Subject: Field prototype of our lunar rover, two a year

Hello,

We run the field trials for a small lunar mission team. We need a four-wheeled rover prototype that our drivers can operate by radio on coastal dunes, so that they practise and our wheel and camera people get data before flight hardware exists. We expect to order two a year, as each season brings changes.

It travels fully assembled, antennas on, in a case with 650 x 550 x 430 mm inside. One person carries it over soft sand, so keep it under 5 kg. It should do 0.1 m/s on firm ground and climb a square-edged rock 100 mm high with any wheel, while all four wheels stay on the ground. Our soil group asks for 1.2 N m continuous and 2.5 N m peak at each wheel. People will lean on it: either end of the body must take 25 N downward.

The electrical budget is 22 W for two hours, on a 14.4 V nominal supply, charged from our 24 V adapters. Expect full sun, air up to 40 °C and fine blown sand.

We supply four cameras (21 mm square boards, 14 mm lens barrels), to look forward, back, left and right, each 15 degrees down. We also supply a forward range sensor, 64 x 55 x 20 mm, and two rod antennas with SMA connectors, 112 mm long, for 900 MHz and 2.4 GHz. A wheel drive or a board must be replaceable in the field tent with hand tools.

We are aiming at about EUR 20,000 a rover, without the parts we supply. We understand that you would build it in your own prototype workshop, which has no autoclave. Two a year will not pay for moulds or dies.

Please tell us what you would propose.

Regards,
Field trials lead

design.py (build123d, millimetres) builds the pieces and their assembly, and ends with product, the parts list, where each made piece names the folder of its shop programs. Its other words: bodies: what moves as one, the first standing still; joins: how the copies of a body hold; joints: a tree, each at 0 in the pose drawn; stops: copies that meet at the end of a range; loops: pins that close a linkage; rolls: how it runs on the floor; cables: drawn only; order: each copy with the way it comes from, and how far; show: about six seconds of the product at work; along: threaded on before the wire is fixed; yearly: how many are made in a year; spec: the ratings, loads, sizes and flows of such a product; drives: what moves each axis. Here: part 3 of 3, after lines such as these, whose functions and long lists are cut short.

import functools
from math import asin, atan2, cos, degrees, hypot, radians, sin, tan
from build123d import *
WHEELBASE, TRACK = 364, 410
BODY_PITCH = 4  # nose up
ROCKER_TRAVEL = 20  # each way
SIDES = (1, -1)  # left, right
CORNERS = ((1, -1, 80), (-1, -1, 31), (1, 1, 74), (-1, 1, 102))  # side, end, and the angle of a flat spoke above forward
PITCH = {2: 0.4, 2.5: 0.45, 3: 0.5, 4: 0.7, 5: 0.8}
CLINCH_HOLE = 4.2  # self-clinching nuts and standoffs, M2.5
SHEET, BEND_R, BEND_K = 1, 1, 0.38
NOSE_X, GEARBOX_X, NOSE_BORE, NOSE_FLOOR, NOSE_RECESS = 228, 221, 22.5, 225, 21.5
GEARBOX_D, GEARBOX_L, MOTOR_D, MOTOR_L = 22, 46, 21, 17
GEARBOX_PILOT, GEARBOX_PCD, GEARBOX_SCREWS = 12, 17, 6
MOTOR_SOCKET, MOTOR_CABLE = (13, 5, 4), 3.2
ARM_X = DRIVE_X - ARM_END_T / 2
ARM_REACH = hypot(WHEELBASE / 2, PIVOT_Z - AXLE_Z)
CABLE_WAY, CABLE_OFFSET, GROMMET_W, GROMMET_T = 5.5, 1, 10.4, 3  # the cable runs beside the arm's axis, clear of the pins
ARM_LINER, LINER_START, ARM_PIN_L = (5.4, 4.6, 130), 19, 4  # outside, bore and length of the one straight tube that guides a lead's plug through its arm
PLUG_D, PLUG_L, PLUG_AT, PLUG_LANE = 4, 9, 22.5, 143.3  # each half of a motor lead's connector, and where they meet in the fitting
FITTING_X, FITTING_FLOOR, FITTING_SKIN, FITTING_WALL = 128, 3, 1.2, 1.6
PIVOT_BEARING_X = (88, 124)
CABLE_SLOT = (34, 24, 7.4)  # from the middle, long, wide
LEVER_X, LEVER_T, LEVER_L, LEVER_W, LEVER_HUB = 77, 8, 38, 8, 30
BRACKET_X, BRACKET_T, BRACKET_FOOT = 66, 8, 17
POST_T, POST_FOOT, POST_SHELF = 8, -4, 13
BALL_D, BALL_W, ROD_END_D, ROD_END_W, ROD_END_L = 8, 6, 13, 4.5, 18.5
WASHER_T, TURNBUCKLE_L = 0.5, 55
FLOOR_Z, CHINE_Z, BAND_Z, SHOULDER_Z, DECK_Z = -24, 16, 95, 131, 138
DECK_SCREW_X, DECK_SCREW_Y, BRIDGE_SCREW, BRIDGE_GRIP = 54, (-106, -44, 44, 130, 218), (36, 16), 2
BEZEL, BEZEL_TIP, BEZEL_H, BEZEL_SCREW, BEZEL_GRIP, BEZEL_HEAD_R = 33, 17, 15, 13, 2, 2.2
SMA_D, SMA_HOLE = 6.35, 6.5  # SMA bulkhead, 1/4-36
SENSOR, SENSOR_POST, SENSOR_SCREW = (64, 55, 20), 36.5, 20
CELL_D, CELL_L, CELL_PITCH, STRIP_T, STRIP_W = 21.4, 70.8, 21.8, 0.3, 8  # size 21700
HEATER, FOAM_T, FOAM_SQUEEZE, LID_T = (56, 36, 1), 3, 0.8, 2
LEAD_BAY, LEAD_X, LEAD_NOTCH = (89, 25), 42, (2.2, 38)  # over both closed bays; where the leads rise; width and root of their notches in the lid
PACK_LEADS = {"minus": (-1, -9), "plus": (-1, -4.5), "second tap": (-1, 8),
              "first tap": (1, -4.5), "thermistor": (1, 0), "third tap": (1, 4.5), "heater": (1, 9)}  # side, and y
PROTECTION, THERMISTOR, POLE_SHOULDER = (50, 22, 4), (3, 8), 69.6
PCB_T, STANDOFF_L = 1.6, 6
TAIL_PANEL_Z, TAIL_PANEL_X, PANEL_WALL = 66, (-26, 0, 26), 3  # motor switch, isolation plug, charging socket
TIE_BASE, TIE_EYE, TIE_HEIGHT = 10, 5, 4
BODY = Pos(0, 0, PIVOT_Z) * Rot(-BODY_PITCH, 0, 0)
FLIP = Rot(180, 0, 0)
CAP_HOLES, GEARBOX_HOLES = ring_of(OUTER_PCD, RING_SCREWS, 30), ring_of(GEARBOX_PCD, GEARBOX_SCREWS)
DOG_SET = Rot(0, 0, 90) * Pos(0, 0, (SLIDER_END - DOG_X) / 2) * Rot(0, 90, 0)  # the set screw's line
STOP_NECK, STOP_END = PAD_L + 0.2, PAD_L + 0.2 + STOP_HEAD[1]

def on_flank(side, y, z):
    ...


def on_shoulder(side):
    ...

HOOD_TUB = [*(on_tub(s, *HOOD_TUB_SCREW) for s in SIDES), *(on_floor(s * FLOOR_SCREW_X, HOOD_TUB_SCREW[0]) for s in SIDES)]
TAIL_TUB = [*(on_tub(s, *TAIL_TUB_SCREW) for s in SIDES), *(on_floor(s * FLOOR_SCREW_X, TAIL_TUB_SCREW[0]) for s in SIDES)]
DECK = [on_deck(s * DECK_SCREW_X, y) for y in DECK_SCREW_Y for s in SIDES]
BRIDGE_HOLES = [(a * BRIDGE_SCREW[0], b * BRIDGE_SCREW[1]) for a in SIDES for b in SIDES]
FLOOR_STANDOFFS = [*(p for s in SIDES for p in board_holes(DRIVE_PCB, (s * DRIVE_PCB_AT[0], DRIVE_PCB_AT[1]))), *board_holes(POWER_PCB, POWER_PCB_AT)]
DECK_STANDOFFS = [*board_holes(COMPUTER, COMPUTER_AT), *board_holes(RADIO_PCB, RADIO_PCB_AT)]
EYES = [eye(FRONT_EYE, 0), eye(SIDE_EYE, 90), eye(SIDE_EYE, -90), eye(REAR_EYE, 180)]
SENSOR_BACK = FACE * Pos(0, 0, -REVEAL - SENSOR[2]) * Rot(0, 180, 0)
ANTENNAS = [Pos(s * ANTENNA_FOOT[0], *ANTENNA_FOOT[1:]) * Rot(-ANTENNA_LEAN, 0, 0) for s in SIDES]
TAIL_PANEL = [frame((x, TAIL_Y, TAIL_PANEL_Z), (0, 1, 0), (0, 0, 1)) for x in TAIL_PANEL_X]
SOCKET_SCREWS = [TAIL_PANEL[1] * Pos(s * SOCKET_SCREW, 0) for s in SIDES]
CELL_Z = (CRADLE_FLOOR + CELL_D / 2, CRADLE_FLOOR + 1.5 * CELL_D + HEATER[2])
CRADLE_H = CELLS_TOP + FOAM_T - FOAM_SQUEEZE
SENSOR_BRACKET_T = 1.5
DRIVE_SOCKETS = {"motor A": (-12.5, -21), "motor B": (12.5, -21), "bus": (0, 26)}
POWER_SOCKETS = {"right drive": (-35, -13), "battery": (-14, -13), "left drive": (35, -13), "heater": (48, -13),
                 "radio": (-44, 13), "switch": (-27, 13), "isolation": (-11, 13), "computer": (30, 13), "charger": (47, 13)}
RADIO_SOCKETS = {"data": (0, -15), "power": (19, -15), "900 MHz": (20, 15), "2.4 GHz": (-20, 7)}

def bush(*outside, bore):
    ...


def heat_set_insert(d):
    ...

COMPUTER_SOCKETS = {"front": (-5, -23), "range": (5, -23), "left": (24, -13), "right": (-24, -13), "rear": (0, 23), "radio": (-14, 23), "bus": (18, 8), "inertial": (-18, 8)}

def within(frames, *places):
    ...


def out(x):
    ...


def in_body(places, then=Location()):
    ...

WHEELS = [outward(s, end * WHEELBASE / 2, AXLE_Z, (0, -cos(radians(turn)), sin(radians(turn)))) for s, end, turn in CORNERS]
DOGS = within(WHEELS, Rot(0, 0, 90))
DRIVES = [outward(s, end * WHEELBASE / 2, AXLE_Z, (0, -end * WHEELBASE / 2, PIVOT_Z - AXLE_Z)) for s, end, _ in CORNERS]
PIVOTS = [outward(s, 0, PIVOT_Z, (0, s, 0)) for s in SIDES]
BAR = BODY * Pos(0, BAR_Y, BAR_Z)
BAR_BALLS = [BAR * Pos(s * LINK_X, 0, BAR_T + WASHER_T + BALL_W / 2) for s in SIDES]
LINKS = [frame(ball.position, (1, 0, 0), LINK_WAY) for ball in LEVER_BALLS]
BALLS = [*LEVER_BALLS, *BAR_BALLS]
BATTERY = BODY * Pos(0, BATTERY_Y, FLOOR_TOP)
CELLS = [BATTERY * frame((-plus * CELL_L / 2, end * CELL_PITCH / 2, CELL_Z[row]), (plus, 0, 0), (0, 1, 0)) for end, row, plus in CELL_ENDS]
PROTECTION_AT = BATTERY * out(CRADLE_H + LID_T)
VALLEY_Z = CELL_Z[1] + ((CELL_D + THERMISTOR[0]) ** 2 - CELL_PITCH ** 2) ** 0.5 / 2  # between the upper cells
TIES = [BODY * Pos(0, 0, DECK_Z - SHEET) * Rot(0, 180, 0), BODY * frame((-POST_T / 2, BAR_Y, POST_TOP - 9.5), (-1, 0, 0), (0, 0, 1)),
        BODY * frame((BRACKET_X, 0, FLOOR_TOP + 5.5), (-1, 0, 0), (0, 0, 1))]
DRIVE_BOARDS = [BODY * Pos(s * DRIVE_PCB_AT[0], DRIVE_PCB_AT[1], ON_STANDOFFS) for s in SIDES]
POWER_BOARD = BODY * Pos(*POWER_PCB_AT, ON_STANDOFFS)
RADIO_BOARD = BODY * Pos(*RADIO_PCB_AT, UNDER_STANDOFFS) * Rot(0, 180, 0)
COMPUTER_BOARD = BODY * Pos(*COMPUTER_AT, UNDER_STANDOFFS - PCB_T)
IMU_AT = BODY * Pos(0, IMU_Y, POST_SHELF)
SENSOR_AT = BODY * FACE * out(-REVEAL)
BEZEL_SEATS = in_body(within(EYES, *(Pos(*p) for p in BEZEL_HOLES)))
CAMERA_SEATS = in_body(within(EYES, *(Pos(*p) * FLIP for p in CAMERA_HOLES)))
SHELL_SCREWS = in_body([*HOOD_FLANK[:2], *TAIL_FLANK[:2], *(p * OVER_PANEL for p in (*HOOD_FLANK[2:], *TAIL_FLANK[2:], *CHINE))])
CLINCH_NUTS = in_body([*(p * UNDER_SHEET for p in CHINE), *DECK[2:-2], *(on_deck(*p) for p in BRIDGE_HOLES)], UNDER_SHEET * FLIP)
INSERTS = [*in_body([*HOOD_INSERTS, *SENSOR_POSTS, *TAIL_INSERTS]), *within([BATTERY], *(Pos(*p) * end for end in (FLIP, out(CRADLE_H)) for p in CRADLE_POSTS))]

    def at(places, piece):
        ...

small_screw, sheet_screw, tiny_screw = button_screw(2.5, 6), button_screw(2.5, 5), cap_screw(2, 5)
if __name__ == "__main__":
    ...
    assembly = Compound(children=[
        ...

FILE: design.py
        *at(in_body([*(Pos(*p, FLOOR_Z) for p in FLOOR_STANDOFFS), *(Pos(*p, DECK_Z + SHEET) * FLIP for p in DECK_STANDOFFS)]),
            bush((CLINCH_HOLE, 0), (CLINCH_HOLE, STANDOFF_L), bore=2.5)),  # Standoff
        *at(CLINCH_NUTS, bush((CLINCH_HOLE, -0.9), (CLINCH_HOLE, 0), (6.3, 0), (6.3, 1.5), bore=2.5)),  # Clinch nut
        *at(INSERTS, heat_set_insert(2.5)),  # Insert
        *at([*BEZEL_SEATS, *CAMERA_SEATS, *in_body(SOCKET_SCREWS)], heat_set_insert(2)),  # Small insert
        *at([*within(BEZEL_SEATS, out(BEZEL_GRIP)), *within(CAMERA_SEATS, out(PCB_T)), *in_body(SOCKET_SCREWS, out(2))], tiny_screw),  # Small screw
        *at(in_body([SENSOR_BACK * Pos(s * x, 0, SENSOR_BRACKET_T) for x in (SENSOR_SCREW, SENSOR_POST) for s in SIDES]), small_screw),  # Sensor screw
        *at(in_body([*HOOD_TUB, *TAIL_TUB]), sheet_screw),  # Tub screw
        *at(SHELL_SCREWS, sheet_screw),  # Shell screw
        *at([*in_body(DECK, out(SHEET)), *in_body(Pos(*p, DECK_Z + BRIDGE_GRIP) for p in BRIDGE_HOLES)], sheet_screw),  # Deck screw
    ])


# ================================================================ the product
def copies(name, count, group=0):
    """The names of one group of a piece's copies."""
    return [f"{name}-{group * count + k + 1}" for k in range(count)]


def some(name, first, last):
    return [f"{name}-{k}" for k in range(first, last + 1)]


def point(place, *p):
    return [round(v, 3) for v in (place * Pos(*p)).position]


def way(place, *d):
    return [round(v, 5) for v in ((place * Pos(*d)).position - place.position).normalized()]


def made(name, material, finish, **more):
    return {name: {"folder": name.lower().replace(" ", "_"), "material": material, "finish": finish, **more}}


def thread(male, d, start, end, pitch=None, **hand):
    return {"male": male, "d": d, "pitch": pitch or PITCH[d], "from": list(start), "to": list(end), **hand}


def unit(name, finish, material, grams, **more):
    return {"bought": name, "finish": finish, "material": material, "grams": grams, **more}


ALLOY, HARD_ALLOY, SHEET_ALLOY = "aluminium 6061-T6", "aluminium 7075-T6", "aluminium 5052-H32"
BRIGHT, MIRROR = "aluminium", "polished aluminium"
# The gearbox passes 55% and the motor idles at 0.04 A: 0.38 A gives the rated 1.2 N m, and the bridges' limit of 0.75 A the peak of 2.5.
# At 60 degrees a second the peak takes 11.5 V, which the pack gives to the end of its charge.
GEARMOTOR = "brushless gear motor 22 mm, 400:1, gearbox for 3 N m, 12 V 6 W, 5.6 ohm, 16 mN m/A, with Hall sensors"
WINDING_OHMS, MOTOR_LIMIT = 5.6, 0.75
ROD_END, LEFT_ROD_END = "rod end M3 female, polymer", "rod end M3 female, left-hand, polymer"
LEAD_CONNECTOR = "in-line nano circular connector, 4 mm, keyed, 8 poles of 1 A"
SMA_PITCH = 0.706
PIECES = {}
for name in ("Wheel", "Hub", "Drive housing", "End cap", "Hub spacer", "Nose spacer", "Arm end", "Rocker fitting", "Pivot sleeve", "Sleeve spacer",
             "Journal spacer", "Lever", "Pivot bracket", "Differential post", "Differential bar", "Floor beam"):
    PIECES |= made(name, ALLOY, BRIGHT)
for name in ("Coupling", "Drive dog", "Cross tube", "Stop pin"):
    PIECES |= made(name, HARD_ALLOY, BRIGHT)
for name in ("Lower tub", "Upper shell", "Side panel", "Front deck", "Rear deck"):
    PIECES |= made(name, SHEET_ALLOY, MIRROR)
for name in ("Rocker cover", "Sensor bracket"):
    PIECES |= made(name, SHEET_ALLOY, BRIGHT)
for name in ("Nose hood", "Tail", "Camera bridge", "Camera bezel", "Pivot collar"):
    PIECES |= made(name, "ABS", "chrome")
for name in ("Drive board", "Power board", "Radio board"):
    PIECES |= made(name, "FR4", "green plastic")
for name, material, finish in (
        ("Arm", "aluminium 6063-T6", BRIGHT), ("Arm grommet", "silicone", "black rubber"), ("Hub seal", "felt", "black felt"), ("Pivot seal", "felt", "black felt"),
        ("Stop pad", "PTFE", "white plastic"), ("Bar bush", "acetal (POM)", "white plastic"), ("Battery cradle", "ABS", "black plastic"),
        ("Battery clamp", "ABS", "black plastic"), ("Battery pad", "foam", "dark grey foam"), ("Thermal pad", "silicone", "blue rubber"),
        ("Slider", "phosphor bronze", "bronze"), ("Chine gasket", "foam", "dark grey foam"), ("Pod gasket", "foam", "dark grey foam"),
        ("Radiator film", "PET", MIRROR),
        ("Cell strip", "steel DC01", "nickel"), ("Terminal tab", "steel DC01", "nickel")):  # battery strip is sold nickel-plated
    PIECES |= made(name, material, finish)
# Screws in metal go in with threadlocker; those in inserts have a nylon patch instead, as the liquid cracks ABS
for size, finish, names in (
        ("ISO7380 M2.5x6", "stainless steel", ("Cover screw", "Battery screw", "Board screw", "Sensor screw")),
        ("ISO7380 M2.5x5", "stainless steel", ("Tub screw", "Shell screw", "Deck screw")),
        ("ISO7380 M2.5x16", "blackened steel", ("Cap screw",)), ("ISO7380 M3x8", "stainless steel", ("Foot screw",)),
        ("ISO4762 M2.5x10", "blackened steel", ("Hub screw",)), ("ISO4762 M2.5x5", "blackened steel", ("Coupling screw",)),
        ("ISO4762 M2.5x6", "stainless steel", ("Rocker screw",)), ("ISO4762 M2x8", "stainless steel", ("Gearmotor screw",)),
        ("ISO4762 M2x5", "stainless steel", ("Small screw",)), ("ISO7380 M3x20", "stainless steel", ("Beam screw",)),
        ("ISO4762 M3x12", "stainless steel", ("Ball screw",)), ("ISO4026 M3x5", "stainless steel", ("Shaft set screw",)),
        ("ISO4026 M4x6", "stainless steel", ("Pivot set screw",)),
        ("ISO7089 M3", "stainless steel", ("Ball washer",)), ("ISO4032 M3", "stainless steel", ("Link nut",)), ("ISO4035 M8x1", "stainless steel", ("Socket nut",)),
        ("STANDOFF M2.5x6", "stainless steel", ("Standoff",)), ("CLINCH M2.5", "stainless steel", ("Clinch nut",)),
        ("INSERT M2.5x4", "brass", ("Insert",)), ("INSERT M2x3", "brass", ("Small insert",)),
        ("BEARING 6805", "stainless steel", ("Wheel bearing inner", "Wheel bearing outer")), ("BEARING 6801", "stainless steel", ("Pivot bearing inner", "Pivot bearing outer")),
        ("JACK 5.5x2.1", "black plastic", ("Charging socket",))):
    PIECES |= {name: {"bought": size, "finish": finish} for name in names}
PIECES |= {
    "Gearmotor": unit(GEARMOTOR, "steel", "steel", 100, threads=[thread(False, 2, (*p, 0), (*p, -5)) for p in GEARBOX_HOLES]),
    "Gearmotor shaft": unit(GEARMOTOR, "steel", "steel", 6),
    "Wheel circlip": unit("circlip DIN 471 25x1.2", "stainless steel", "stainless spring steel 301", 1.9, flexible=True),
    "Pivot circlip": unit("circlip DIN 471 12x1", "stainless steel", "stainless spring steel 301", 0.5, flexible=True),
    "Tube circlip": unit("circlip DIN 471 14x1", "stainless steel", "stainless spring steel 301", 0.6, flexible=True),
    "Arm pin": unit("spring pin ISO 8752 2x4", "stainless steel", "stainless spring steel 301", 0.07),
    "Socket pin": unit("spring pin ISO 8752 2x8", "stainless steel", "stainless spring steel 301", 0.13),
    "Rod end": unit(ROD_END, "black plastic", "PA6-GF30", 1.2, threads=[thread(False, 3, (ROD_END_L, 0, 0), (8, 0, 0))]),
    "Rod end ball": unit(ROD_END, "stainless steel", "stainless steel 304", 1.2),
    "Left-hand rod end": unit(LEFT_ROD_END, "black plastic", "PA6-GF30", 1.2, threads=[thread(False, 3, (ROD_END_L, 0, 0), (8, 0, 0), left=True)]),
    "Left-hand rod end ball": unit(LEFT_ROD_END, "stainless steel", "stainless steel 304", 1.2),
    "Left-hand link nut": unit("hexagon nut ISO 4032 M3, left-hand", "stainless steel", "stainless steel 304", 0.4, threads=[thread(False, 3, (0, 0, 0), (0, 0, 2.4), left=True)]),
    "Turnbuckle": unit("turnbuckle M3x55, left- and right-hand", "stainless steel", "stainless steel 304", 3.3,
                       threads=[thread(True, 3, (0, 0, s * 3), (0, 0, s * TURNBUCKLE_L / 2), left=s > 0) for s in SIDES]),
    "Lead plug": unit(LEAD_CONNECTOR, "black plastic", "PBT-GF30", 0.3),
    "Lead socket": unit(LEAD_CONNECTOR, "black plastic", "PBT-GF30", 0.3),
    "Shoulder screw": unit("shoulder screw ISO 7379 6x8 M5, class 12.9", "blackened steel", "alloy steel 42CrMo4", 6, threads=[thread(True, 5, (0, 0, 0), (0, 0, -9.5))]),
    "Cell": unit("lithium-ion cell 21700, 3.6 V 5 Ah, steel can", "green paint", "steel DC01", 69),
    "Pole washer": unit("self-adhesive insulating ring, size 21700", "green paint", "card", 0.1),
    "Thermistor": unit("NTC thermistor bead 10 kohm", "black plastic", "bakelite", 0.2),
    "Tube liner": unit("insulating sleeving, bore 7.5, wall 0.25", "black plastic", "PVC", 0.7),
    "Arm liner": unit("insulating sleeving, bore 4.6, wall 0.4", "black plastic", "PVC", 1.1),
    "Shell grommet": unit("split oval rubber grommet for a 12 x 6 slot in 1 mm sheet", "black rubber", "rubber EPDM", 0.4),
    "Tie mount": unit("self-adhesive mount 10x10 with cable tie", "white plastic", "PA6", 0.3),
    "Motor switch": unit("toggle switch 28 V 6 A, M6 bush", "chrome", "brass C360", 5, threads=[thread(True, 6, (0, 0, -3), (0, 0, 5), 0.75)]),
    "Switch nut": unit("panel nut M6x0.75", "chrome", "brass C360", 0.5, threads=[thread(False, 6, (0, 0, 0), (0, 0, 2), 0.75)]),
    "Camera": unit("camera module 5 V 0.6 W, M12 lens", "black plastic", "PC", 9),
    "Range sensor": unit("time-of-flight range sensor 5 V 2 W", "black plastic", "PC", 70,
                         threads=[thread(False, 2.5, (s * SENSOR_SCREW, 0, -SENSOR[2]), (s * SENSOR_SCREW, 0, 6 - SENSOR[2])) for s in SIDES]),
    "Computer": unit("single-board computer with video encoder 5 V 3 W", "green plastic", "FR4", 45),
    "Inertial unit": unit("six-axis inertial module 3.3 V", "blue plastic", "FR4", 3),
    "Antenna": unit("rod antenna 900 MHz and 2.4 GHz, SMA", "white plastic", "ASA", 9, threads=[thread(False, SMA_D, (0, 0, 0), (0, 0, 7), SMA_PITCH)]),
    "Antenna jack": unit("SMA bulkhead jack 50 ohm", "brass", "brass C360", 3,
                         threads=[thread(True, SMA_D, (0, 0, a), (0, 0, b), SMA_PITCH) for a, b in ((2, 8), (0, -7))]),
    "Jack nut": unit("SMA nut 1/4-36", "brass", "brass C360", 0.4, threads=[thread(False, SMA_D, (0, 0, 0), (0, 0, 2), SMA_PITCH)]),
    "Isolation socket": unit("XT30 panel socket 15 A", "yellow plastic", "PA6", 2),
    "Isolation plug": unit("XT30 shorting plug 15 A", "red plastic", "PA6", 2),
    "Battery heater": unit("silicone heating mat 15 V 3 W with thermostat and thermal fuse", "orange rubber", "silicone", 4),
    "Protection board": unit("4S lithium-ion protection and balancing board 14.4 V 8 A with thermistor input, sleeved", "green plastic", "FR4", 7)}

WHEEL_NAMES = ("front left wheel", "front right wheel", "rear left wheel", "rear right wheel")
ROCKER_NAMES, LINK_NAMES = ("left rocker", "right rocker"), ("left link", "right link")
IN_WHEEL = {"Wheel": 1, "Hub": 1, "Coupling": 1, "Slider": 1, "Drive dog": 1, "Hub spacer": 1, "Wheel bearing outer": 2, "Gearmotor shaft": 1, "Hub screw": 6,
            "Coupling screw": 6, "Shaft set screw": 1}
IN_DRIVE = {"Drive housing": 1, "Gearmotor": 1, "Gearmotor screw": GEARBOX_SCREWS, "Wheel bearing inner": 2, "Nose spacer": 1, "Wheel circlip": 1, "Hub seal": 1, "End cap": 1,
            "Cap screw": 6, "Arm end": 1, "Arm": 1, "Arm grommet": 1, "Arm liner": 1, "Arm pin": 1, "Socket pin": 1, "Lead plug": 1, "Lead socket": 1}
IN_ROCKER = {"Rocker fitting": 1, "Rocker cover": 1, "Cover screw": 4, "Rocker screw": 4, "Pivot sleeve": 1, "Pivot bearing outer": 2, "Sleeve spacer": 1,
             "Lever": 1, "Pivot set screw": 1, "Rod end ball": 1, "Ball washer": 1, "Ball screw": 1}


def group_of(counts, k):
    return [copy for name, count in counts.items() for copy in copies(name, count, k)]


BODIES = {
    "body": ["Lower tub-1"],
    **{name: [*group_of(IN_ROCKER, k), *group_of(IN_DRIVE, k), *group_of(IN_DRIVE, k + 2)] for k, name in enumerate(ROCKER_NAMES)},
    **{name: group_of(IN_WHEEL, k) for k, name in enumerate(WHEEL_NAMES)},
    "bar": ["Differential bar-1", "Bar bush-1", *copies("Left-hand rod end ball", 2), *group_of({"Ball washer": 2, "Ball screw": 2}, 1)],
    **{name: group_of({"Rod end": 1, "Link nut": 1, "Turnbuckle": 1, "Left-hand link nut": 1, "Left-hand rod end": 1}, k) for k, name in enumerate(LINK_NAMES)}}


def each(names, into, how):
    return [[name, into, how] for name in names]


JOINS = [
    *(join for k in range(4) for join in (
        *each(copies("Wheel bearing outer", 2, k), f"Hub-{k + 1}", "press"), [f"Hub seal-{k + 1}", f"Drive housing-{k + 1}", "glue"],
        [f"Wheel circlip-{k + 1}", f"Drive housing-{k + 1}", "snap"],
        [f"Arm-{k + 1}", f"Arm end-{k + 1}", "glue"], [f"Arm-{k + 1}", f"Rocker fitting-{k % 2 + 1}", "glue"],
        [f"Arm pin-{k + 1}", f"Arm end-{k + 1}", "press"], [f"Socket pin-{k + 1}", f"Rocker fitting-{k % 2 + 1}", "press"],
        [f"Arm grommet-{k + 1}", f"Arm-{k + 1}", "press"], [f"Stop pin-{k + 1}", f"Pivot bracket-{k // 2 + 1}", "press"],
        [f"Arm liner-{k + 1}", f"Arm end-{k + 1}", "glue"], [f"Pole washer-{k + 1}", f"Cell-{k + 1}", "glue"])),
    *(join for k in range(2) for join in (
        [f"Pivot bearing outer-{2 * k + 1}", f"Pivot sleeve-{k + 1}", "press"], [f"Pivot bearing outer-{2 * k + 2}", f"Pivot sleeve-{k + 1}", "glue"],
        [f"Pivot circlip-{k + 1}", "Cross tube-1", "snap"], [f"Chine gasket-{k + 1}", "Upper shell-1", "glue"],
        [f"Pivot collar-{k + 1}", "Lower tub-1", "glue"], [f"Pivot seal-{k + 1}", f"Pivot collar-{k + 1}", "glue"], [f"Side panel-{k + 1}", "Upper shell-1", "glue"],
        [f"Tube liner-{k + 1}", "Cross tube-1", "glue"], [f"Shell grommet-{k + 1}", "Upper shell-1", "snap"])),
    ["Tube circlip-1", "Cross tube-1", "snap"], ["Pod gasket-1", "Tail-1", "glue"], ["Radiator film-1", "Rear deck-1", "glue"],
    ["Bar bush-1", "Differential bar-1", "press"], ["Battery heater-1", "Cell-1", "glue"], ["Thermistor-1", "Cell-3", "glue"],
    ["Battery pad-1", "Battery clamp-1", "glue"], ["Protection board-1", "Battery clamp-1", "glue"],
    ["Tie mount-1", "Upper shell-1", "glue"], ["Tie mount-2", "Differential post-1", "glue"], ["Tie mount-3", "Pivot bracket-1", "glue"],
    ["Isolation plug-1", "Isolation socket-1", "press"],  # its sprung contacts hold it, and a hand pulls it
    ["Thermal pad-1", "Computer-1", "glue"],  # it sticks by its own tack, and the deck squeezes it
    *([f"Cell strip-{k}", f"Cell-{k + n}", "weld"] for k in (1, 2, 3) for n in (0, 1)),  # spot welds
    ["Terminal tab-1", "Cell-1", "weld"], ["Terminal tab-2", "Cell-4", "weld"],
    # Nuts and standoffs are clinched: the sheet flows into their undercut
    *each([*some("Standoff", 1, 14), *some("Clinch nut", 1, 6)], "Lower tub-1", "press"), *each(some("Standoff", 15, 22), "Rear deck-1", "press"),
    *each(some("Clinch nut", 7, 16), "Upper shell-1", "press"),
    # Inserts are knurled, and melted in with a hot tip
    *(join for k, seat in enumerate(("Nose hood-1", "Camera bridge-1", "Camera bridge-2", "Tail-1")) for join in (
        *each(copies("Small insert", 4, k), seat, "press"), *each(copies("Small insert", 2, k + 8), f"Camera bezel-{k + 1}", "press"))),
    *each(some("Insert", 1, 12), "Nose hood-1", "press"), *each([*some("Insert", 13, 22), *some("Small insert", 25, 26)], "Tail-1", "press"),
    *each(some("Insert", 23, 30), "Battery cradle-1", "press")]

JOINTS = [
    *({"name": name, "type": "hinge", "on": "body", "moves": name, "at": point(PIVOTS[k], 0, 0, FITTING_X), "axis": [1, 0, 0], "range": [-ROCKER_TRAVEL, ROCKER_TRAVEL],
       "holds_by": "load", "lifted": True}
      for k, name in enumerate(ROCKER_NAMES)),
    *({"name": name, "type": "hinge", "on": ROCKER_NAMES[k % 2], "moves": name, "at": point(WHEELS[k], 0, 0, TRACK / 2), "axis": [1, 0, 0]}
      for k, name in enumerate(WHEEL_NAMES)),
    {"name": "differential", "type": "hinge", "on": "body", "moves": "bar", "at": point(BAR, 0, 0, 0), "axis": way(BAR, 0, 0, 1)},
    *({"name": name, "type": "ball", "on": ROCKER_NAMES[k], "moves": name, "at": point(LINKS[k], 0, 0, 0), "axis": way(LINKS[k], 1, 0, 0)}
      for k, name in enumerate(LINK_NAMES))]


def step(names, place, d=(0, 0, 1), travel=20):
    return {"put": [names] if isinstance(names, str) else names, "from": way(place, *d), "travel": travel}


def round_corners(name, *moves):
    """A way in of several moves in the body's frame, listed from the piece's place outward."""
    return {"put": [name], "path": [point(Rot(-BODY_PITCH, 0, 0), *move) for move in moves]}


def one_by_one(name, first, places, travel=12):
    return [step(f"{name}-{first + k}", place, travel=travel) for k, place in enumerate(places)]


DOWN, FORE, AFT = (0, 0, -1), (0, -1, 0), (0, 1, 0)


def bearing_steps(name, spacers, k, place):
    rings = [[f"{name} inner-{2 * k + n}", f"{name} outer-{2 * k + n}"] for n in (1, 2)]
    return [step(rings[0], place, travel=50), *(step(f"{spacer}-{k + 1}", place, travel=50) for spacer in spacers), step(rings[1], place)]


def drive_steps(k):
    n, axle = k + 1, DRIVES[k]
    return [
        {"group": f"hub {n}", "steps": [{"put": [f"Hub-{n}"]}, *bearing_steps("Wheel bearing", ("Hub spacer", "Nose spacer"), k, axle)]},
        {"group": f"drive {n}", "steps": [
            {"put": [f"Drive housing-{n}"]}, step([f"Gearmotor-{n}", f"Gearmotor shaft-{n}"], axle, DOWN, 100), step(copies("Gearmotor screw", GEARBOX_SCREWS, k), axle),
            step(f"Hub seal-{n}", axle, travel=45), step(f"@hub {n}", axle, travel=45), step(f"Wheel circlip-{n}", axle), step(f"Drive dog-{n}", axle),
            step(f"Shaft set screw-{n}", DOGS[k] * DOG_SET)]},
        step(f"@drive {n}", axle), step(f"End cap-{n}", axle, DOWN), step(copies("Cap screw", 6, k), axle, DOWN)]


def wheel_steps(k):
    n, axle = k + 1, WHEELS[k]
    return [{"group": f"wheel {n}", "steps": [{"put": [f"Wheel-{n}"]}, step(f"Coupling-{n}", axle, DOWN, 80), step(copies("Coupling screw", 6, k), axle)]},
            step(f"Slider-{n}", axle), step(f"@wheel {n}", axle, travel=80), step(copies("Hub screw", 6, k), axle)]


def pivot_steps(k):
    n, pivot = k + 1, PIVOTS[k]
    return [
        {"group": f"sleeve {n}", "steps": [{"put": [f"Pivot sleeve-{n}"]}, *bearing_steps("Pivot bearing", ("Sleeve spacer", "Journal spacer"), k, pivot)]},
        step(f"Pivot collar-{n}", pivot, travel=45), step(f"Pivot seal-{n}", pivot), step(f"@sleeve {n}", pivot, travel=65), step(f"Pivot circlip-{n}", pivot),
        step(f"Pivot set screw-{n}", pivot, (1, 0, 0)), step(f"Tube liner-{n}", pivot, travel=95)]


def bracket_steps(k):
    n, pivot = k + 1, PIVOTS[k]
    past_pins = BRACKET_X + BRACKET_T + STOP_END + 0.3 - LEVER_X
    return [{"group": f"bracket {n}", "steps": [{"put": [f"Pivot bracket-{n}"]}, step(copies("Stop pad", 2, k), pivot), step(copies("Stop pin", 2, k), pivot)]},
            step(f"@bracket {n}", BODY, travel=60), round_corners(f"Lever-{n}", (SIDES[k] * past_pins, 0, 0), (0, 0, 60))]


def link_steps(k):
    n = k + 1
    return [
        {"group": f"link {n}", "steps": [
            {"put": [f"Turnbuckle-{n}"]},
            step(f"Link nut-{n}", LINKS[k], (-1, 0, 0)), step([f"Rod end-{n}", f"Rod end ball-{n}"], LINKS[k], (-1, 0, 0)),
            step(f"Left-hand link nut-{n}", LINKS[k], (1, 0, 0)), step([f"Left-hand rod end-{n}", f"Left-hand rod end ball-{n}"], LINKS[k], (1, 0, 0))]},
        step(f"Ball washer-{n + 2}", BODY), step(f"@link {n}", BODY, travel=30), step(f"Ball washer-{n}", BODY),
        step(f"Ball screw-{n}", BALLS[k]), step(f"Ball screw-{n + 2}", BODY)]


def arm_steps(k):
    n, axle, up_the_arm = k + 1, DRIVES[k], (1, 0, 0)
    return [{"group": f"arm {n}", "steps": [
                {"put": [f"Arm end-{n}"]}, step(f"Arm liner-{n}", axle, up_the_arm, 35), step(f"Arm-{n}", axle, up_the_arm, 130), step(f"Arm pin-{n}", axle),
                step(f"Arm grommet-{n}", axle, up_the_arm)]},
            step(f"@arm {n}", axle), step(f"Socket pin-{n}", axle, DOWN)]


def rocker_steps(k):
    """Each motor's lead goes up its arm, plug first, before the drive is screwed on. It meets the pivot's lead under the cover."""
    n, pivot = k + 1, PIVOTS[k]
    return [{"group": f"rocker {n}", "steps": [{"put": [f"Rocker fitting-{n}"]}, *arm_steps(k), *arm_steps(k + 2), *drive_steps(k), *drive_steps(k + 2)]},
            step(f"@rocker {n}", pivot), step(copies("Rocker screw", 4, k), pivot, travel=30), *(step([f"Lead plug-{c}", f"Lead socket-{c}"], pivot) for c in (n, n + 2)),
            step(f"Rocker cover-{n}", pivot), step(copies("Cover screw", 4, k), pivot)]


def camera_steps(k):
    n, seat = k + 1, BODY * EYES[k]
    return [step(copies("Small insert", 4, k), seat),
            {"group": f"camera {n}", "steps": [{"put": [f"Camera bezel-{n}"]}, step(copies("Small insert", 2, k + 8), seat, DOWN), step(f"Camera-{n}", seat, DOWN, 25),
                                               step(copies("Small screw", 2, k + 8), seat, DOWN)]},
            step(f"@camera {n}", seat), step(copies("Small screw", 4, k), seat)]


ORDER = [
    {"put": ["Lower tub-1"]}, step(some("Standoff", 1, 14), BODY, DOWN), *one_by_one("Clinch nut", 1, CLINCH_NUTS[:6], 4),
    step("Floor beam-1", BODY, travel=60), step("Differential post-1", BODY, travel=60), *bracket_steps(0), *bracket_steps(1),
    step([*some("Foot screw", 1, 7), "Beam screw-1"], BODY, DOWN, 25),  # snug at first, and tight once the tube has lined up the three seats
    {"group": "axle", "steps": [{"put": ["Cross tube-1"]}, step("Tube circlip-1", PIVOTS[0], travel=65)]},
    step("@axle", PIVOTS[0], travel=270), step(some("Pivot set screw", 3, 4), BODY),
    *pivot_steps(0), *pivot_steps(1),
    step(["Drive board-1", "Drive board-2", "Power board-1", "Inertial unit-1"], BODY, travel=60), step([*some("Board screw", 1, 14), *some("Board screw", 23, 24)], BODY),
    # While the tub is open, the four pivot leads are plugged into the drive boards, and their slim sockets fed out through the cross tube.
    step("Tie mount-2", TIES[1]), round_corners("Tie mount-3", (-10, 0, 0), (0, -20, 0), (0, 0, 70)),
    {"group": "cells", "steps": [
        {"put": ["Cell-1", "Cell-2"]}, step("Battery heater-1", BODY), step(["Cell-3", "Cell-4"], BODY), step("Thermistor-1", BODY), *one_by_one("Pole washer", 1, CELLS),
        step(["Cell strip-1", "Cell strip-3"], BODY, (1, 0, 0)), step(["Cell strip-2", "Terminal tab-1", "Terminal tab-2"], BODY, (-1, 0, 0))]},
    {"group": "battery", "steps": [
        {"put": ["Battery cradle-1"]}, step(some("Insert", 23, 26), BODY, DOWN), step(some("Insert", 27, 30), BODY), step("@cells", BODY, travel=50),
        step("Battery pad-1", BODY), step("Battery clamp-1", BODY), step(some("Battery screw", 5, 8), BODY), step("Protection board-1", BODY)]},
    step("@battery", BODY, travel=60), step(some("Battery screw", 1, 4), BODY, DOWN),
    {"group": "bar", "steps": [{"put": ["Differential bar-1"]}, step("Bar bush-1", BODY, DOWN)]},
    step("@bar", BODY), step("Shoulder screw-1", BODY), *link_steps(0), *link_steps(1),
    {"group": "nose", "steps": [
        {"put": ["Nose hood-1"]}, *one_by_one("Insert", 1, INSERTS[:12]), *camera_steps(0),
        {"group": "sensor", "steps": [{"put": ["Range sensor-1"]}, step("Sensor bracket-1", SENSOR_AT, DOWN), step(some("Sensor screw", 1, 2), SENSOR_AT, DOWN)]},
        step("@sensor", SENSOR_AT, DOWN, 120), step(some("Sensor screw", 3, 4), SENSOR_AT, DOWN)]},
    step("@nose", BODY, FORE, 40),
    {"group": "tail", "steps": [
        {"put": ["Tail-1"]}, *one_by_one("Insert", 13, INSERTS[12:22]), step(some("Small insert", 25, 26), BODY, AFT),
        step(some("Antenna jack", 1, 2), BODY * ANTENNAS[0]), step(some("Jack nut", 1, 2), BODY * ANTENNAS[0], DOWN), *camera_steps(3),
        step("Motor switch-1", BODY, FORE), step(["Switch nut-1", "Isolation socket-1", "Charging socket-1"], BODY, AFT), step("Socket nut-1", BODY, FORE),
        step(some("Small screw", 25, 26), BODY, AFT), step("Pod gasket-1", BODY, FORE, 35)]},
    step("@tail", BODY, AFT, 40), *one_by_one("Tub screw", 1, in_body([*HOOD_TUB, *TAIL_TUB])),
    {"group": "shell", "steps": [{"put": ["Upper shell-1"]}, step([*some("Clinch nut", 7, 16), "Tie mount-1"], BODY, DOWN),
                                 *one_by_one("Shell grommet", 1, in_body(map(on_shoulder, SIDES))),
                                 *(step(f"Chine gasket-{k + 1}", BODY * on_flank(s, 0, CHINE_Z), DOWN) for k, s in enumerate(SIDES)),
                                 *one_by_one("Side panel", 1, in_body(on_flank(s, 0, CHINE_Z) for s in SIDES))]},
    step("@shell", BODY, travel=150), *one_by_one("Shell screw", 1, SHELL_SCREWS),
    *rocker_steps(0), *rocker_steps(1),
    *(s for n in (1, 2) for s in ({"group": f"bridge {n}", "steps": [{"put": [f"Camera bridge-{n}"]}, *camera_steps(n)]}, step(f"@bridge {n}", BODY, travel=30))),
    step("Front deck-1", BODY),
    {"group": "rear deck", "steps": [
        {"put": ["Rear deck-1"]}, step(some("Standoff", 15, 22), BODY), step("Radiator film-1", BODY), step("Thermal pad-1", BODY, DOWN),
        step(["Computer-1", "Radio board-1"], BODY, DOWN), step(some("Board screw", 15, 22), BODY, DOWN)]},
    step("@rear deck", BODY, travel=40), step(some("Deck screw", 1, 14), BODY), step(some("Antenna", 1, 2), BODY * ANTENNAS[0]),
    *(s for k in range(4) for s in wheel_steps(k)), step("Isolation plug-1", BODY, AFT)]


def run(body, corners, d):
    """A cable's way from corner to corner, bent at a little over three diameters."""
    corners, radius = [Vector(c) for c in corners], 3.4 * d
    stops = [(corners[0], corners[1] - corners[0])]
    for before, corner, after in zip(corners, corners[1:], corners[2:]):
        come, go = (corner - before).normalized(), (after - corner).normalized()
        half = radians(come.get_angle(go)) / 2
        stops += [(corner - come * radius * tan(half), come), (corner + (go - come).normalized() * radius * (1 / cos(half) - 1), come + go),
                  (corner + go * radius * tan(half), go)][::1 if half > 0.3 else 2]
    stops.append((corners[-1], corners[-1] - corners[-2]))
    return [[body, [round(v, 3) for v in at], [round(v, 5) for v in heading.normalized()]] for at, heading in stops]


def cable(d, colour, *corners):
    """Within the body; the corners are in the body's frame."""
    return {"d": d, "finish": f"{colour} plastic", "through": run("body", [point(BODY, *c) for c in corners], d)}


def spot(place, *p):
    """A point of a placed part, in the body's frame."""
    return tuple((BODY.inverse() * place * Pos(*p)).position)


def level(corner, z):
    return (*corner[:2], z)


SOCKET_TOP = PCB_T + 6
POWER = {name: spot(POWER_BOARD, *at, SOCKET_TOP) for name, at in POWER_SOCKETS.items()}
RADIO = {name: spot(RADIO_BOARD, *at, PCB_T + 2.5 if "Hz" in name else SOCKET_TOP) for name, at in RADIO_SOCKETS.items()}
HOST = {name: spot(COMPUTER_BOARD, *at, -5) for name, at in COMPUTER_SOCKETS.items()}
ABREAST, ARM_LANE = 1.8, ARM_X - CABLE_OFFSET


def arm_lead(k):
    """From the motor's socket through the arm's liner to its slim plug. It slides in the liner, so that fingers can draw the plug out of the fitting."""
    plug_end, liner_end = ARM_REACH - PLUG_AT - PLUG_L, LINER_START + ARM_LINER[2]
    corners = [(0, 0, GEARBOX_X - GEARBOX_L - MOTOR_L - MOTOR_SOCKET[2]), (0, 0, ARM_LANE), (liner_end + 2, 0, ARM_LANE), (plug_end - 2, 0, PLUG_LANE), (plug_end, 0, PLUG_LANE)]
    return {"d": MOTOR_CABLE, "finish": "white plastic", "through": run(ROCKER_NAMES[k % 2], [point(DRIVES[k], *c) for c in corners], MOTOR_CABLE)}


def pivot_lead(k):
    """From its slim socket in the fitting along the pivot's bore, out of the slot, and over a hoop of slack to the drive board."""
    side, end, _ = CORNERS[k]
    entry = ARM_REACH - ABREAST
    outer = [(ARM_REACH - PLUG_AT + PLUG_L, 0, PLUG_LANE), (entry, 0, PLUG_LANE), (entry, 0, PIVOT_BEARING_X[1])]
    socket = spot(DRIVE_BOARDS[k % 2], *DRIVE_SOCKETS["motor A" if side * end > 0 else "motor B"], SOCKET_TOP)
    slot, crest = (side * (CABLE_SLOT[0] - 1), end * ABREAST), 42 - 3 * end
    inner = [(side * BRACKET_X, end * ABREAST, 0), level(slot, 0), level(slot, crest), level(socket, crest), socket]
    return {"d": MOTOR_CABLE, "finish": "white plastic", "through": [*run(ROCKER_NAMES[k % 2], [point(DRIVES[k], *c) for c in outer], MOTOR_CABLE),
                                                                     *run("body", [point(BODY, *c) for c in inner], MOTOR_CABLE)]}


def up_the_bay(name, start, z, top):
    side, y = PACK_LEADS[name]
    return [spot(BATTERY, side * x, y, height) for x, height in ((start, z), (LEAD_X, z), (LEAD_X, top))]


def cell_lead(colour, name, z, start=CELL_L / 2 + STRIP_T, d=1.6):
    """From a tab, a strip or the thermistor, up a bay and through the lid, to the protection board."""
    corners = up_the_bay(name, start, z, CRADLE_H + LID_T + PROTECTION[2] / 2)
    return cable(d, colour, *corners, (PACK_LEADS[name][0] * PROTECTION[0] / 2, *corners[-1][1:]))


def camera_lead(k, name, low, *corners, back=13):
    """To the computer's socket from below, with slack for lifting the rear deck."""
    return cable(2, "black", *(spot(BODY * EYES[k], 0, -2, -PCB_T - depth) for depth in (3, back)), *corners, level(HOST[name], low), HOST[name])


def tied(k, x=0, reach=15):
    """Two corners, one on each side of a tie."""
    return [spot(TIES[k], x, y, TIE_HEIGHT) for y in (-reach, reach)]


def tail_lead(d, name, k, depth):
    return cable(d, "red", POWER[name], level(POWER[name], TAIL_PANEL_Z), spot(BODY * TAIL_PANEL[k], 0, 0, -depth))


def riser(d, colour, start, bights, end):
    """Up to the rear deck. Every lead to that deck lets it lift over 110, so that a hand reaches the plugs."""
    return cable(d, colour, start, level(start, start[2] + 35), *bights, level(end, 104), end)


def coax(band, place, side):
    bights = [(side * 55, 125, 82), (side * 35, 200, 76)]
    return cable(1.2, "black", RADIO[band], level(RADIO[band], 92), *bights, *(spot(BODY * place, 0, 0, -depth) for depth in (26, 12)))


def hop(d, colour, start, end, z):
    return cable(d, colour, start, level(start, z), level(end, z), end)


PACK_OUT = spot(PROTECTION_AT, -POST_T / 2 - TIE_HEIGHT, PROTECTION[1] / 2, PROTECTION[2] / 2)
HEATER_OUT = (HEATER[0] / 2, 0, sum(CELL_Z) / 2)  # the lead is thicker than the mat, and leaves it in the valley between the four cells
HEATER_WAY = [spot(BATTERY, *HEATER_OUT), *up_the_bay("heater", HEATER_OUT[0], HEATER_OUT[2], CRADLE_H + LID_T + 8)[1:]]
CABLES = [
    *map(arm_lead, range(4)), *map(pivot_lead, range(4)),
    cell_lead("black", "minus", CELL_Z[0]), cell_lead("red", "plus", CELL_Z[1]), cell_lead("blue", "second tap", sum(CELL_Z) / 2),
    cell_lead("yellow", "first tap", CELL_Z[0]), cell_lead("green", "third tap", CELL_Z[1]), cell_lead("white", "thermistor", VALLEY_Z, THERMISTOR[1], 1.2),
    cable(3, "red", PACK_OUT, (PACK_OUT[0], -10, PACK_OUT[2]), tied(1)[0], (PACK_OUT[0], POWER["battery"][1], tied(1)[0][2]),
          level(POWER["battery"], 2), POWER["battery"]),  # level over the lid, then down to the tie under the bar
    cable(1.8, "orange", *HEATER_WAY, (58, *HEATER_WAY[-1][1:]), (tied(2)[0][0], HEATER_WAY[-1][1], tied(2)[0][2]), tied(2, reach=9)[1], (56, 24, 2),
          level(POWER["heater"], 2), POWER["heater"]),
    *(hop(2.5, "grey", POWER[name], spot(board_at, *DRIVE_SOCKETS["bus"], SOCKET_TOP), 4) for name, board_at in zip(("left drive", "right drive"), DRIVE_BOARDS)),
    tail_lead(3, "switch", 0, 18), tail_lead(3, "isolation", 1, 12), tail_lead(2.5, "charger", 2, 13),
    riser(3, "grey", POWER["computer"], [(80, 165, 50), (70, 60, 85)], HOST["bus"]), riser(2, "red", POWER["radio"], [(-80, 90, 62), (-70, 185, 85)], RADIO["power"]),
    riser(2, "grey", spot(IMU_AT, 0, 0, PCB_T + 4), [(-65, 25, 72), (-50, 115, 76)], HOST["inertial"]), hop(2, "grey", HOST["radio"], RADIO["data"], 110),
    *(coax(band, place, side) for band, place, side in zip(("2.4 GHz", "900 MHz"), ANTENNAS, SIDES)),
    camera_lead(0, "front", 60, (0, -172, 104), (-2, -70, 110), *tied(0, 1.2), (-5, 35, 60)), camera_lead(3, "rear", 78, (0, 205, 78)),
    *(camera_lead(k, name, 92, spot(BODY * on_shoulder(side), 0, 0, -50), (side * 60, 100, 92), back=10.3) for k, name, side in ((1, "left", 1), (2, "right", -1))),
    cable(2.4, "black", *(spot(SENSOR_AT, 0, 18, -SENSOR[2] - depth) for depth in (0, 20)), *tied(0, -1.2), (5, 35, 60), level(HOST["range"], 60), HOST["range"])]

product = {
    "name": "SORATO lunar micro-rover, field prototype",
    "yearly": 2,
    "pieces": PIECES,
    "bodies": BODIES,
    "joins": JOINS,
    "joints": JOINTS,
    "loops": [{"type": "ball", "between": [name, "bar"], "at": point(BAR_BALLS[k], 0, 0, 0), "axis": way(BAR, 0, 0, 1)} for k, name in enumerate(LINK_NAMES)],
    "stops": [{"joint": name, "at": way_ * ROCKER_TRAVEL, "between": [f"Lever-{k + 1}", f"Stop pad-{2 * k + n + 1}"]}
              for k, name in enumerate(ROCKER_NAMES) for n, way_ in enumerate(SIDES)],
    "drives": [{"joint": name, "by": [f"Gearmotor-{k + 1}", f"Gearmotor shaft-{k + 1}"], "rated": 1.2, "peak": 2.5, "speed": 60} for k, name in enumerate(WHEEL_NAMES)],
    "rolls": {"along": [0, -1, 0], "wheels": [[name, f"Wheel-{k + 1}"] for k, name in enumerate(WHEEL_NAMES)]},
    "order": ORDER,
    # Rails, on the power board: battery 14.4 V 4 A, from the four cells through the protection board, a 5 A fuse and the isolation plug;
    #   motors 14.4 V 3 A, from the battery rail through the motor switch and the watchdog's transistor; 5 V 3 A, step-down from the battery rail;
    #   3.3 V 0.5 A, from the 5 V rail; charging 16.8 V 1.5 A, from a 24 V adapter in the tail's socket through the board's charger, which ends the charge.
    # Each gearmotor and its Hall sensors: one DRV8313 bridge, whose comparator chops at 0.75 A, and three inputs of its side's drive board,
    #   by two white eight-core leads that are plugged together under the rocker's cover.
    # Drive boards: motor rail and I2C, by the two short grey cables; each has its own 3.3 V regulator for controller and Hall sensors.
    # Motor switch, isolation plug, charging socket: a red pair each, to the power board, where each job has a socket of its own kind.
    # Cells: five single leads and the thermistor's white pair to the protection board, and its red pair to the power board.
    # Heater: the orange pair, switched by the watchdog's controller.
    # Computer: 5 V and I2C by the long grey cable. It feeds and reads the four cameras and the range sensor (black) and the inertial unit (grey).
    # Radio board: 3.3 V by a red pair, data from the computer by a grey cable, and a coaxial lead to each antenna jack. There are no brakes or fans.
    "cables": CABLES,
    "show": [{"move": {"roll": 300}, "seconds": 2.7}, {"move": {"left rocker": 18}, "seconds": 0.8}, {"move": {"left rocker": -18}, "seconds": 1.4},
             {"move": {"left rocker": 0}, "seconds": 0.8}, {"move": {"roll": 200}, "seconds": 1}],
    "spec": {"size": [486, 580, 378], "grams": 4100, "volts": 14.4, "watts": 22, "run_hours": 2, "hot": {"Battery heater-1": 25},
             "loads": [{"joint": WHEEL_NAMES[0], "newton_metres": 2.5}, {"joint": ROCKER_NAMES[0], "newton_metres": 3}]}}
